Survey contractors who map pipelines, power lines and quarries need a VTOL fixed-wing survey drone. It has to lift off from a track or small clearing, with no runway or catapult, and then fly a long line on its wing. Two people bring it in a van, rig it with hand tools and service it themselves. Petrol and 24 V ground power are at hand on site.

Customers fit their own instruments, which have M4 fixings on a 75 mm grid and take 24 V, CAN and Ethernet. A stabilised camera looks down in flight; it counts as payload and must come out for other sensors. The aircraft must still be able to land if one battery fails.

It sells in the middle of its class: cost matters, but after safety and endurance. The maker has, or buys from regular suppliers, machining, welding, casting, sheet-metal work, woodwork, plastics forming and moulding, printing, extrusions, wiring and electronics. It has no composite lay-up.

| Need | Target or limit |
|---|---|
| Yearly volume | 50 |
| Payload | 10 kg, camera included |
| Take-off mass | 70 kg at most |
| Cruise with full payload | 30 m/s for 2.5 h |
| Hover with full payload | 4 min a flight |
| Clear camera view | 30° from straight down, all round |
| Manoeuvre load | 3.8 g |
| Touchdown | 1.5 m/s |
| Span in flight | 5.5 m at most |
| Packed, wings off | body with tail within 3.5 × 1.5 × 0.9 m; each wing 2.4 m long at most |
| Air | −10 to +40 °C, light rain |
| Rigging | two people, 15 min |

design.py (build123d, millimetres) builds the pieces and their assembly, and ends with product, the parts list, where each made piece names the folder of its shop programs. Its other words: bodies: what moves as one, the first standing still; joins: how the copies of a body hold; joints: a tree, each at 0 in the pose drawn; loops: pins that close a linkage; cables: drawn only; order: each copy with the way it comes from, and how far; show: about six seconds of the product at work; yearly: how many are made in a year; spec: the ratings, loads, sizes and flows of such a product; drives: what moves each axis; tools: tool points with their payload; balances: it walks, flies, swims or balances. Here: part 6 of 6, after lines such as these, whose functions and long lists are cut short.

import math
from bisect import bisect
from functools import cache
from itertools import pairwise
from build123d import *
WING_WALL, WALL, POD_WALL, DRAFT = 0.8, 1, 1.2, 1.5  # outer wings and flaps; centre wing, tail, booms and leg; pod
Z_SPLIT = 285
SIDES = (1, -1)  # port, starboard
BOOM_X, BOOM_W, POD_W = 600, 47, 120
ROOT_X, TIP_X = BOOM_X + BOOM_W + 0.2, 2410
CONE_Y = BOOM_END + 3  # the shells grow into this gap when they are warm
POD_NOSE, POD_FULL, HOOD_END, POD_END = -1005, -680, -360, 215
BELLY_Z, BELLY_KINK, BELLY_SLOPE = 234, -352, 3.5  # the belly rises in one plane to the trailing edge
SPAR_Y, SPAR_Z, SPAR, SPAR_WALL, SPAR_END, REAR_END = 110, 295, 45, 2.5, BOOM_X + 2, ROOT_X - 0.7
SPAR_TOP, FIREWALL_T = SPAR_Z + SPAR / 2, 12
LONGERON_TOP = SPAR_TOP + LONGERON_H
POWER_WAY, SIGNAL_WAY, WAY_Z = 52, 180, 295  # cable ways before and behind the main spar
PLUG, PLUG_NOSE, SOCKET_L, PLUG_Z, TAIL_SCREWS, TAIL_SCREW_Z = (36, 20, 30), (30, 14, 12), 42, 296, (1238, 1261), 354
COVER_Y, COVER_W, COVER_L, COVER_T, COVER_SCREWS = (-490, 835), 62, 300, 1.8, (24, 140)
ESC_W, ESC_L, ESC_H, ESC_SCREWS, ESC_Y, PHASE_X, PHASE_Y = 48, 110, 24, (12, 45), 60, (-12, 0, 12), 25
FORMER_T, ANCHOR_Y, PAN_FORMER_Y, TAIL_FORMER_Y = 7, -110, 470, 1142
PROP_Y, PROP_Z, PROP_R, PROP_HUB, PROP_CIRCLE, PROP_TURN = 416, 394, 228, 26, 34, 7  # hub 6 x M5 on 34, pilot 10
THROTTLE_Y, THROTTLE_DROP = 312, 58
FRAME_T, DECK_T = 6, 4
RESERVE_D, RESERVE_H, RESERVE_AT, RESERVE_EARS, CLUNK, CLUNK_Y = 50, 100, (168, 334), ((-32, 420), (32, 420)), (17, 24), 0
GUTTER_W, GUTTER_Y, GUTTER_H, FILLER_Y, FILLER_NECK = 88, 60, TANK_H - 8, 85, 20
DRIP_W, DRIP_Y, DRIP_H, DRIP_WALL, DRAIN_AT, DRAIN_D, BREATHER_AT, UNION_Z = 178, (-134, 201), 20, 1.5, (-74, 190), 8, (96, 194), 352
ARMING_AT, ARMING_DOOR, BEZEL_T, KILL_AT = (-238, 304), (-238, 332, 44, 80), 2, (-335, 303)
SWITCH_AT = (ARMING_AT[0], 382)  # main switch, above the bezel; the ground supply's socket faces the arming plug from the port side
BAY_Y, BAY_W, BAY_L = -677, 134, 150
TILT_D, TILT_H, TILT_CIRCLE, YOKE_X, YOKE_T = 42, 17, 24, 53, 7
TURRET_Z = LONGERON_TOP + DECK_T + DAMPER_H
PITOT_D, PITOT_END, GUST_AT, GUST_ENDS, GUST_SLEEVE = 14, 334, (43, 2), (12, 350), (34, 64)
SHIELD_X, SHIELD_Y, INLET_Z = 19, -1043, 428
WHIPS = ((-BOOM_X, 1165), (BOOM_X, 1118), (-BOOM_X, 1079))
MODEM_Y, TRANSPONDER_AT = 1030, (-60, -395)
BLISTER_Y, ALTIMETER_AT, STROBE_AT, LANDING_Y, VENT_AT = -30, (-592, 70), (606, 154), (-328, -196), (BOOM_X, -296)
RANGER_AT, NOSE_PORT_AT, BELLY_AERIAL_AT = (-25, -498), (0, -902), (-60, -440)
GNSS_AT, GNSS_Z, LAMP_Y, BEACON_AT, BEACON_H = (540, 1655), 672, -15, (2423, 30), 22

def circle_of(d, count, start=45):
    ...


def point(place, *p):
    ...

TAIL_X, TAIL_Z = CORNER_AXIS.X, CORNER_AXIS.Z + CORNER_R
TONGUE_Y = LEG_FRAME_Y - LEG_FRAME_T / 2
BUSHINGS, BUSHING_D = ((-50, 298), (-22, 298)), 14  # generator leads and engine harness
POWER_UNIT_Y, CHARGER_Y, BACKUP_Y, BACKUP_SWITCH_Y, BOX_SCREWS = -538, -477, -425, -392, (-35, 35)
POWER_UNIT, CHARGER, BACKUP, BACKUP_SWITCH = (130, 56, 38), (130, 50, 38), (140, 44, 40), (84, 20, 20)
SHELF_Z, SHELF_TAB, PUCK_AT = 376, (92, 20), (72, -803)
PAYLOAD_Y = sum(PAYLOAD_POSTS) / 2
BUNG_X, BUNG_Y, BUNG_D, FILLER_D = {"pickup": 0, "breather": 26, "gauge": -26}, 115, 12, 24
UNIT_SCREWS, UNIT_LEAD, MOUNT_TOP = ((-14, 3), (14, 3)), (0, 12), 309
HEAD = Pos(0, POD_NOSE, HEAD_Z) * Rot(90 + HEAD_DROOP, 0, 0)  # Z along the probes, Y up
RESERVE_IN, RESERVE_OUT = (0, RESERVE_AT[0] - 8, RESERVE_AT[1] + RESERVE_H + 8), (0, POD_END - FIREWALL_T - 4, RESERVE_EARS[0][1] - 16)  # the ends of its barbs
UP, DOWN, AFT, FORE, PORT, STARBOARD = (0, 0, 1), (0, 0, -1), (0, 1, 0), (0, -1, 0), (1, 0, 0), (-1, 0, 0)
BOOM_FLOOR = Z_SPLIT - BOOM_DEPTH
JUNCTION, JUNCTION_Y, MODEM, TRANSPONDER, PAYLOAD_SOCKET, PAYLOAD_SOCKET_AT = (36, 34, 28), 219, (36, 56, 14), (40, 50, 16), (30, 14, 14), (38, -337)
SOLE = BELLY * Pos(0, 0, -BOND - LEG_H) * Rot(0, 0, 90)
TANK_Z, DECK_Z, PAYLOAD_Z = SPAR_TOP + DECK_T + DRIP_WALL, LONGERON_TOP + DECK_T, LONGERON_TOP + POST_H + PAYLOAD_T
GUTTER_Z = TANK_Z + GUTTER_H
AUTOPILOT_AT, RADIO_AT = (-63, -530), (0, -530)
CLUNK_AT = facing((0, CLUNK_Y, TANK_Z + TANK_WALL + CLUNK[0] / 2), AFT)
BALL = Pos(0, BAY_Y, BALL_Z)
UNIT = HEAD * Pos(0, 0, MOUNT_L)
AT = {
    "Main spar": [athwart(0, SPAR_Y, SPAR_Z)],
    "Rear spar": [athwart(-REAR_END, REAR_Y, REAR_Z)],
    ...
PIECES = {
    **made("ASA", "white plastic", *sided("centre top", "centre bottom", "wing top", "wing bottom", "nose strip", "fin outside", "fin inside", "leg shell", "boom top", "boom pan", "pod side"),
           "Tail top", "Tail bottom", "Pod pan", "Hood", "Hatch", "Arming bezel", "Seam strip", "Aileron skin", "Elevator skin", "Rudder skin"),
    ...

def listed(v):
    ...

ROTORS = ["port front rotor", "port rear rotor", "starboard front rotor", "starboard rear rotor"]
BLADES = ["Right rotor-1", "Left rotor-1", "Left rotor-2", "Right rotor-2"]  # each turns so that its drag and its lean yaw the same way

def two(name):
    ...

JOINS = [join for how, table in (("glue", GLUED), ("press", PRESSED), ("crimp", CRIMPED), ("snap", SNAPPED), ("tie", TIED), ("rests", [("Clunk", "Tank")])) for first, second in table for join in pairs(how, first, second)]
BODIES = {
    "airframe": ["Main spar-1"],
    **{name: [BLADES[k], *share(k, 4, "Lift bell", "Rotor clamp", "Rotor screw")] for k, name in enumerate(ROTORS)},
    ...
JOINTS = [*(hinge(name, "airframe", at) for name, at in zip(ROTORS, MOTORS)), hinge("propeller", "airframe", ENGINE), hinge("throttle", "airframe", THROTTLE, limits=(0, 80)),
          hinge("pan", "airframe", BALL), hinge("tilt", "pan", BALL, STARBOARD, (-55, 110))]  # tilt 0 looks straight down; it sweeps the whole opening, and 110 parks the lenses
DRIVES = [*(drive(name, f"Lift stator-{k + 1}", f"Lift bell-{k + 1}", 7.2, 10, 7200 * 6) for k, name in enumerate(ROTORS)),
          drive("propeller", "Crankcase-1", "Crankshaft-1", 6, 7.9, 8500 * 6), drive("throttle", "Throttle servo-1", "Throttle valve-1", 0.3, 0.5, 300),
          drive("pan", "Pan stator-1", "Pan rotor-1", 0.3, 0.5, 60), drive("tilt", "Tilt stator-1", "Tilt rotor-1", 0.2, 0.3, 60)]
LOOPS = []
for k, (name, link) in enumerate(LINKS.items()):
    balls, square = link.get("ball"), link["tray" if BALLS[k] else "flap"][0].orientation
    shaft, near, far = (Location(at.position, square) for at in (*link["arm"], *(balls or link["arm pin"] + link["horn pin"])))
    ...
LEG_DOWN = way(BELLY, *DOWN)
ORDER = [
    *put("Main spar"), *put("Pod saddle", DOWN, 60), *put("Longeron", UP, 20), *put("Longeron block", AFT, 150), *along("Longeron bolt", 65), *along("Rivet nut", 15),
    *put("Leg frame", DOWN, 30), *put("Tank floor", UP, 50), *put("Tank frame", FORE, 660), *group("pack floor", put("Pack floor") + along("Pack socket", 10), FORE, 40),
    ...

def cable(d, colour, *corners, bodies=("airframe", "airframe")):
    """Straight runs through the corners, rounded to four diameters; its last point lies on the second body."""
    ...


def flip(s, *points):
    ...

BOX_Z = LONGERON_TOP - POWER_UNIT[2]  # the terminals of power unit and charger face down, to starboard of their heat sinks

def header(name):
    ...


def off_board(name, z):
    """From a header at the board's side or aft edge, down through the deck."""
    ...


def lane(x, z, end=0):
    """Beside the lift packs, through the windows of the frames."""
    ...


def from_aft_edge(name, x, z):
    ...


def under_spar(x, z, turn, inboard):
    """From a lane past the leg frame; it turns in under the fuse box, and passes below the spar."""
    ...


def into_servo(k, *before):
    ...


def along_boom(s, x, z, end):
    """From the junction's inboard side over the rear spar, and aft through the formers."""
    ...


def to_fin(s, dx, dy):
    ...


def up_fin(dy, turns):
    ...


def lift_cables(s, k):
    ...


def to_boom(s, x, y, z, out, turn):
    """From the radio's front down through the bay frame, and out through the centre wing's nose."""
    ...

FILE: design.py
def signal_cables(s, k):
    side, plug_x = ("port", "starboard")[k], ROOT_X + 0.3 + PLUG[2]
    trunks = [cable(6, "grey", *off_board(f"{side} {name}", 312), (s * 96.5, drop, z), *flip(s, *under_spar(96.5, z, turn, x), (x, y, 292), (130, y, 297), (end, y, 298), (end, JUNCTION_Y - JUNCTION[1] / 2, 298)))
              for name, drop, z, turn, x, y, end in (("servos", -410, 273, 16, 74, 178, 587), ("trunk", -390, 279.5, 30, 82, 168, 596))]
    return [*trunks,
            cable(5, "grey", *flip(s, (BOOM_X + JUNCTION[0] / 2, 222, PLUG_Z), (637, 222, PLUG_Z), (637, SIGNAL_WAY + PLUG[0] / 2, PLUG_Z))),
            cable(6, "grey", *along_boom(s, 562, 304, 990), *flip(s, (575, 1100, 304), (575, TAIL_FORMER_Y + 10, 300), (BOOM_X - 10, 1170, PLUG_Z), (BOOM_X - 10, CONE_Y - SOCKET_L - 1.5, PLUG_Z))),
            cable(4, "grey", *along_boom(s, 569, 309, 950), *flip(s, (590, 985, 309), (590, MODEM_Y - MODEM[1] / 2, 309))),
            cable(3, "grey", *along_boom(s, 574, 298, 600), *flip(s, (580, 670, 283), (580, COVER_Y[1] - ESC_Y - ESC_L / 2, 283))),
            cable(3, "grey", *flip(s, (582, 206, 314), (571, 200, 316), (571, 150, 322), (571, 70, 322), (571, 0, 305), (582, -300, 284), (582, COVER_Y[0] + ESC_Y + ESC_L / 2, 284))),
            cable(4, "grey", *into_servo(k, *flip(s, (plug_x, 180, 298), (720, 180, 296), (950, 168, 292), (1790, 168, 290.5)))),
            cable(3, "grey", *flip(s, (plug_x, 172, 298), (720, 172, 296), (930, 145, 293), (2310, 145, 289.5), (2380, 138, 284), *(point(AT["Tip lamp"][0], 0, 0, z) for z in (-20, -6)))),
            cable(4, "grey", *into_servo(k + 3, *to_fin(s, 0, 20)[:3])),
            cable(3, "black", *to_boom(s, s * 12, 58, 285, 101, 618), *flip(s, (618, 10, 279), (BOOM_X, -10, 280), (BOOM_X, BLISTER_Y, 281), (BOOM_X, BLISTER_Y, BOOM_FLOOR + 5)))]


def through_bushing(k, n):
    """The n-th of three leads in a bushing."""
    dx, dz = circle_of(5.3, 3, -30)[n]
    x, z = BUSHINGS[k][0] + dx, BUSHINGS[k][1] + dz
    return [(x, 180, z), (x, POD_END + 14, z)]


def from_tank(s, name, reach):
    """From a fitting aft along the gutter, and down between the longeron and the pod's side."""
    return [(BUNG_X[name], BUNG_Y + reach, GUTTER_Z + 6), *flip(s, (abs(BUNG_X[name]), 197.5, GUTTER_Z + 6), (74, 197.5, 452), (102, 197.5, 416), (113, 197.5, 366), (113, 197.5, 308))]


def to_switch(start, z, end, level):
    """From the board along the starboard lane, to the back of the kill button or the arming socket."""
    return [*start, *lane(-97, z, end[0] - 24), (-97, end[0], level), (-107.5, end[0], level)]

def to_key(z, *start):
    """Outboard of the starboard longeron, through the hood frame's notch, to a pole of the key switch."""
    return [*start, (-113.5, -350, z), (-113.5, -300, z), (-113, -274, z + 36), (-107.3, -262, z + 50), (-107.3, SWITCH_AT[0] - 5.5, z + 50)]


def on_turret(*points):
    return [point(BALL, x, 0, z) for x, z in points]


# Rails. 52 V, 290 A in hover and 640 A peak: each lift pack feeds the fuse box through its own socket, 35 mm2 leads with lugs, contactor with 400 A fuse, and link; one alone holds the hover.
#   Each motor controller has a 150 A fuse and two 16 mm2 leads (72 A, 160 A peak); three 8 mm2 leads with plugs and a Hall lead go on to its motor.
#   The charger feeds each pack at its socket, ahead of the contactor, through a 7.5 A fuse; its return carries the thermistor's cores. The autopilot switches it by CAN.
# 24 V main, 15 A: the power unit, from the generator (three 4 mm2 leads) or the ground socket; one pole of the key wakes it. It feeds its own fan, and the charger with its fan.
# 24 V backup, 15 A: the backup pack, through the backup switch and its own lead to the board; the key's other pole holds that switch off, so a broken lead leaves it on.
#   It flies autopilot, servos, ignition and coils for half an hour without the power unit, which meets the pack only behind a 40 A fuse, to start the engine and to float it (two 6 mm2 leads).
#   Main and backup meet in diodes on the avionics board, where every branch has its own resettable fuse:
#   each of the five servos (1.2 A, 2 A stalled, on its own three pins), each boom's modem and lamps, turret, payload, radio, transponder, each contactor coil and each converter.
# 9 V, 2 A, made on the board: ignition and throttle servo, fused apart. 5 V, 2 A, made four times: twice for the autopilot's two inputs, twice for the sensors, each behind its own fuse.
# Each boom's junction takes a servo cable and a trunk (24 V, 5 V, lamps' return, motor CAN, sensor CAN), and feeds controllers, modem, lamps, sensors and the root and tail sockets.
# Ethernet joins turret camera, landing camera and payload to the radio, and coax the radio to both blisters. The whips belong to the link modems, the belly aerial to the transponder.
# Stops: each contactor's coil has its own fuse, plug, contact of the kill button, loop of the arming plug and output of the autopilot. The button's third contact cuts the ignition and the starter's enable.
# The board's branch plugs latch, and are coded by their family: JST XA for 24 V, JST ZE for 5 V, Molex MicroClasp for stops, engine and power units.
CABLES = [
    *lift_cables(1, 0), *lift_cables(-1, 1), *signal_cables(1, 0), *signal_cables(-1, 1),
    cable(4, "grey", *into_servo(2, *to_fin(-1, 6, -6), *up_fin(0, (0.1, 0.4, 0.7, 1)), (-440, 1664, TAIL_Z), (150, 1664, TAIL_Z - 1))),
    cable(3, "grey", *to_fin(-1, -4, -12), *up_fin(-6, (0.1, 0.45)), (-GNSS_AT[0], GNSS_AT[1], GNSS_Z - 20)),
    *(cable(2.5, "black", (x + 6 - 6 * n, MODEM_Y + MODEM[1] / 2, 309), (x, y, 304), (x, y, BOOM_FLOOR + 8)) for n, (x, y) in enumerate(WHIPS)),
    cable(2.5, "grey", *((STROBE_AT[0], y, z) for y, z in ((210, SPAR_TOP - JUNCTION[2]), (210, 279), (STROBE_AT[1] + 12, 279), (STROBE_AT[1] + 12, BOOM_FLOOR + 4)))),
    cable(2.5, "grey", (-590, 210, SPAR_TOP - JUNCTION[2]), (-590, 210, 276), (-573, 160, 269.5), (-573, 80, 269.5), (-576, 56, 279), (ALTIMETER_AT[0], ALTIMETER_AT[1] - 14, 279),
          (ALTIMETER_AT[0], ALTIMETER_AT[1] - 14, BOOM_FLOOR + 4)),
    cable(4, "blue", *to_boom(-1, -20, 63, 290, 95, 626), (-626, 10, 282), (-622, -225, 282), (-BOOM_X, LANDING_Y[0] + 80, 277), (-BOOM_X, LANDING_Y[0] + 60, 277), (-BOOM_X, LANDING_Y[0] + 60, 246), (-BOOM_X, LANDING_Y[0] + 22.6, 246)),
    cable(3, "grey", (ROOT_X + 0.3 + PLUG[2], 168, 298), (720, 168, 296), (930, 141, 293), (2310, 141, 289.5), (2370, 100, 290), (2404, 48, 288), (*BEACON_AT, 288), (*BEACON_AT, Z_SPLIT + BEACON_H - 8)),
    # generator, engine and fuel
    *(cable(4.5, "black", (-46 - 6 * n, -525, BOX_Z), (-46 - 6 * n, -525, z + 8), (-90.5, -430, z), *under_spar(-90.5, z, 7 * n - 16, -45 - 5.5 * n), *through_bushing(0, n), (-30 - x, 250, 310),
            (-x, 250, PROP_Z - math.sqrt(45 ** 2 - x ** 2))) for n, (z, x) in enumerate(((270.5, 7), (275.2, 14), (279.9, 21)))),
    *(cable(3, "grey", *from_aft_edge("engine", 90.5, 271 + 4 * n), *under_spar(90.5, 271 + 4 * n, 7 * n - 14, 46 + 4 * n), *through_bushing(1, n), *end)
      for n, end in enumerate(([(23, 229, 308)], [(-26, 262, 311), (-26, 300, 314), (-26, 346, 335), (-8, 346, 335)], [(-14, 280, 315), (-10, 280, 357.4)]))),  # ignition, throttle, sensors
    cable(5, "black", (72, 230, 326), (72, 230, 378), (142, 270, 395), (142, 312.5, 398)),
    cable(5, "black", (62, 224, 326), (62, 224, 380), (-70, 228, 380), (-142, 255, 395), (-142, 294.5, 398)),
    cable(5, "yellow FKM", point(CLUNK_AT, 0, 0, CLUNK[1] + 8), (0, BUNG_Y + 8, CLUNK_AT.position.Z), (0, BUNG_Y + 8, 385), (0, BUNG_Y, 415), (0, BUNG_Y, GUTTER_Z - 20)),
    cable(5, "yellow FKM", (0, BUNG_Y + 14, GUTTER_Z + 6), (*RESERVE_IN[:2], GUTTER_Z + 6), RESERVE_IN),
    cable(5, "yellow FKM", RESERVE_OUT, (*RESERVE_OUT[:2], UNION_Z + 16)),
    cable(5, "yellow FKM", (0, POD_END + 10.5, UNION_Z - 16), (0, POD_END + 10.5, 318), (0, 270, 322), (0, THROTTLE_Y - 17, 328)),
    cable(5, "yellow FKM", *from_tank(1, "breather", 14), (*BREATHER_AT, 300), *(point(AT["Hose grommet"][0], 0, 0, z) for z in (-10, 3))),
    cable(3, "grey", *from_aft_edge("fuel", -90.5, 285), *under_spar(-90.5, 285, 5, -62), (-62, 200, 280), (-100, 198, 290), *from_tank(-1, "gauge", 8)[::-1]),
    # stops, supplies and sensors of the pod
    *(cable(2.5, "grey", *to_switch(start, z, at, level)) for start, z, at, level in (
        (from_aft_edge("stop", -97, 299), 299, KILL_AT, 300), (from_aft_edge("port coil", -97, 301.7), 301.7, KILL_AT, 303), (off_board("starboard coil", 314), 304.4, KILL_AT, 306),
        (from_aft_edge("port coil", -97, 293.5), 293.5, ARMING_AT, 302), (off_board("starboard coil", 308), 296.2, ARMING_AT, 306))),
    cable(2.5, "grey", *to_key(330, (-60, -556, BOX_Z), (-60, -556, 308), (-113.5, -480, 308), (-113.5, -410, 312))),
    cable(2.5, "grey", *to_key(334, (-BACKUP_SWITCH[0] / 2, BACKUP_SWITCH_Y, 348), (-76, BACKUP_SWITCH_Y, 348), (-80, -404, 312), (-113.5, -396, 312), (-113.5, -380, 330))),
    cable(7, "red", (-36, -558, BOX_Z), (-36, -558, 268), (95, -475, 272), (109, -435, 292), (109, -400, 296), *lane(97, 296, ARMING_AT[0] - 30), (107.5, *ARMING_AT)),
    cable(5, "red", *off_board("main", 342), (86, POWER_UNIT_Y, 342), (POWER_UNIT[0] / 2, POWER_UNIT_Y, 342)),
    cable(5, "red", *off_board("backup", 352), (77, -428, 344), (77, BACKUP_SWITCH_Y, 344), (BACKUP_SWITCH[0] / 2, BACKUP_SWITCH_Y, 344)),
    *(cable(5.5, colour, (out, BACKUP_Y + 17, LONGERON_TOP - BACKUP[2]), (out, BACKUP_Y + 17, z), (x, BACKUP_SWITCH_Y, z), (x, BACKUP_SWITCH_Y, LONGERON_TOP - BACKUP_SWITCH[2]))
      for out, x, z, colour in ((40, 4, 298, "black"), (48, -4, 290, "red"))),
    *(cable(5.5, colour, (x, BACKUP_SWITCH_Y, LONGERON_TOP - BACKUP_SWITCH[2]), (x, BACKUP_SWITCH_Y, 286), (x, -540, 286), (x, -540, BOX_Z)) for x, colour in ((-34, "black"), (-26, "red"))),
    cable(7, "red", (0, POWER_UNIT_Y + POWER_UNIT[1] / 2, 345), (0, CHARGER_Y - CHARGER[1] / 2, 345)),
    *(cable(2.5, "grey", *off_board(name, 311), (x, -384, 311), (x, y, 311), (x, y, BOX_Z)) for name, x, y in (("charger", -42, -490), ("power unit", -21.5, -518))),
    *(cable(d, "grey", header(name), end) for d, name, end in ((5, "autopilot", (-55, -483, 380)), (3, "autopilot supply", (-44, -483, 388)), (3, "radio", (0, -490, 377)))),
    cable(3, "grey", header("satellite"), (66, -490, 386), (66, PUCK_AT[1] + 23.2, 386)),
    cable(3, "grey", *off_board("transponder", 275), (TRANSPONDER_AT[0], TRANSPONDER_AT[1], 266), (*TRANSPONDER_AT, BELLY_Z + POD_WALL + TRANSPONDER[2])),
    cable(2.5, "black", (TRANSPONDER_AT[0], TRANSPONDER_AT[1] - TRANSPONDER[1] / 2, 248), (*BELLY_AERIAL_AT, 250), (*BELLY_AERIAL_AT, BELLY_Z + 5)),
    cable(3, "grey", *off_board("rangefinder", 262), (RANGER_AT[0], -450, 250), (RANGER_AT[0], RANGER_AT[1] + 22, 250)),
    cable(4, "grey", header("payload"), (-10, -368, 397), (30, -362, 397), (30, PAYLOAD_SOCKET_AT[1] - 7, 397)),
    cable(4, "blue", (20, -490, 378), (20, -476, 378), (22, -455, 397), (44, -380, 397), (44, PAYLOAD_SOCKET_AT[1] - 7, 397)),
    cable(3, "grey", header("air data"), (-34, -482, 392), (-34, -790, 392), (0, -960, 276), *(point(UNIT, *UNIT_LEAD, z) for z in (-30, 0))),
    *(cable(2.5, "grey", header("air data"), (3 * s - 34, -482, 392), (3 * s - 34, -790, 392), *flip(s, (3, -960, 276), (SHIELD_X - 4, -1020, 277), (SHIELD_X, SHIELD_Y, 277), (SHIELD_X, SHIELD_Y, MOUNT_TOP - 10)))
      for s in SIDES),
    cable(2, "grey", header("air data"), (-34, -482, 395), (-34, -790, 395), (0, -960, 279), (12, POD_NOSE + 8, 262),
          *(point(HEAD, x, GUST_AT[1], z) for x, z in ((17, 7), (GUST_AT[0], 5.5), (GUST_AT[0], GUST_ENDS[0])))),
    cable(2.5, "grey", header("flow"), (14, -484, 389), (14, -790, 392), (*NOSE_PORT_AT, 300), (*NOSE_PORT_AT, BELLY_Z + POD_WALL + 10.3)),
    *(cable(3, "grey", header("turret"), (32 + x / 6, -490, 386), (32 + x / 6, -630, 400), (x, BAY_Y, 400), (x, BAY_Y, z)) for x, z in ((2, TURRET_Z + 8), (26, TURRET_Z))),
    cable(4, "blue", (0, RADIO_AT[1] - 40, 378), (0, -600, 378), (-2, -640, 400), (-2, BAY_Y, 400), (-2, BAY_Y, TURRET_Z + 8)),
    cable(1, "orange", *on_turret((0, 66.5), (0, 60), (38, 60), (46, 37.5), (49, 30), (49, TILT_D / 2)), bodies=("pan", "pan")),
    cable(1, "orange", *on_turret((0, 66.5), (0, 60), (38, 60), (46, 37.5), (64.5, 37.5), (64.5, 0), (20, 0)), bodies=("pan", "tilt")),
]


def spin(lift, push):
    return {**{name: lift * (1 if blades.startswith("Left") else -1) for name, blades in zip(ROTORS, BLADES)}, "propeller": push}


def surfaces(roll, pitch, yaw):
    return {"port aileron": roll, "starboard aileron": -roll, "elevator": pitch, "port rudder": yaw, "starboard rudder": -yaw}


product = {
    "name": "VTOL fixed-wing survey drone",
    "yearly": 50,
    "pieces": PIECES,
    "bodies": BODIES,
    "joins": JOINS,
    "joints": JOINTS,
    "loops": LOOPS,
    "drives": DRIVES,
    "tools": [{"on": "Payload tray-1", "at": [0, PAYLOAD_Y, PAYLOAD_Z + 40], "payload_kg": 10}],
    "balances": True,
    "cables": CABLES,
    "order": ORDER,
    "show": [{"move": spin(1080, 180), "seconds": 1.5, "steady": True},
             {"move": {**spin(2160, 1260), "throttle": 80, **surfaces(0, 25, 0), "tilt": 50}, "seconds": 1.5, "steady": True},
             {"move": {**spin(2520, 2700), **surfaces(20, -15, 25), "pan": 80, "tilt": -40}, "seconds": 1.5, "steady": True},
             {"move": {"propeller": 4140, "throttle": 50, **surfaces(-20, 5, -25), "pan": 0, "tilt": 0}, "seconds": 1.5, "steady": True}],
    "spec": {"grams": 50000, "volts": 52,
             "loads": [{"on": "Payload tray-1", "newtons": 380, "way": DOWN}, {"on": "Motor plate-1", "newtons": 280, "way": UP},  # payload at 3.8 g, full thrust
                       {"on": "Outer spar-1", "newtons": 760, "way": UP, "at": [1450, SPAR_Y, SPAR_Z]},  # net lift of an outer wing at 3.8 g
                       {"on": "Payload tray-2", "newtons": 190, "way": DOWN},  # the hump's share of the payload at 3.8 g
                       {"on": "Leg frame-1", "newtons": 6000, "way": listed(-LEG_DOWN), "at": listed(point(SOLE, TONGUE_Y, 0, FRAME_T))}],  # touchdown at 1.5 m/s
             "hot": {"Crankcase-1": 140, **dict.fromkeys(two("muffler"), 300)},  # cylinder heads and exhausts in the cooling air
             "flows": [{"of": "petrol", "bar": 0.1, "in": [0, FILLER_Y, GUTTER_Z - 15], "out": [BUNG_X["pickup"], BUNG_Y + 12, GUTTER_Z + 6], "bore": 2.5}]},
}
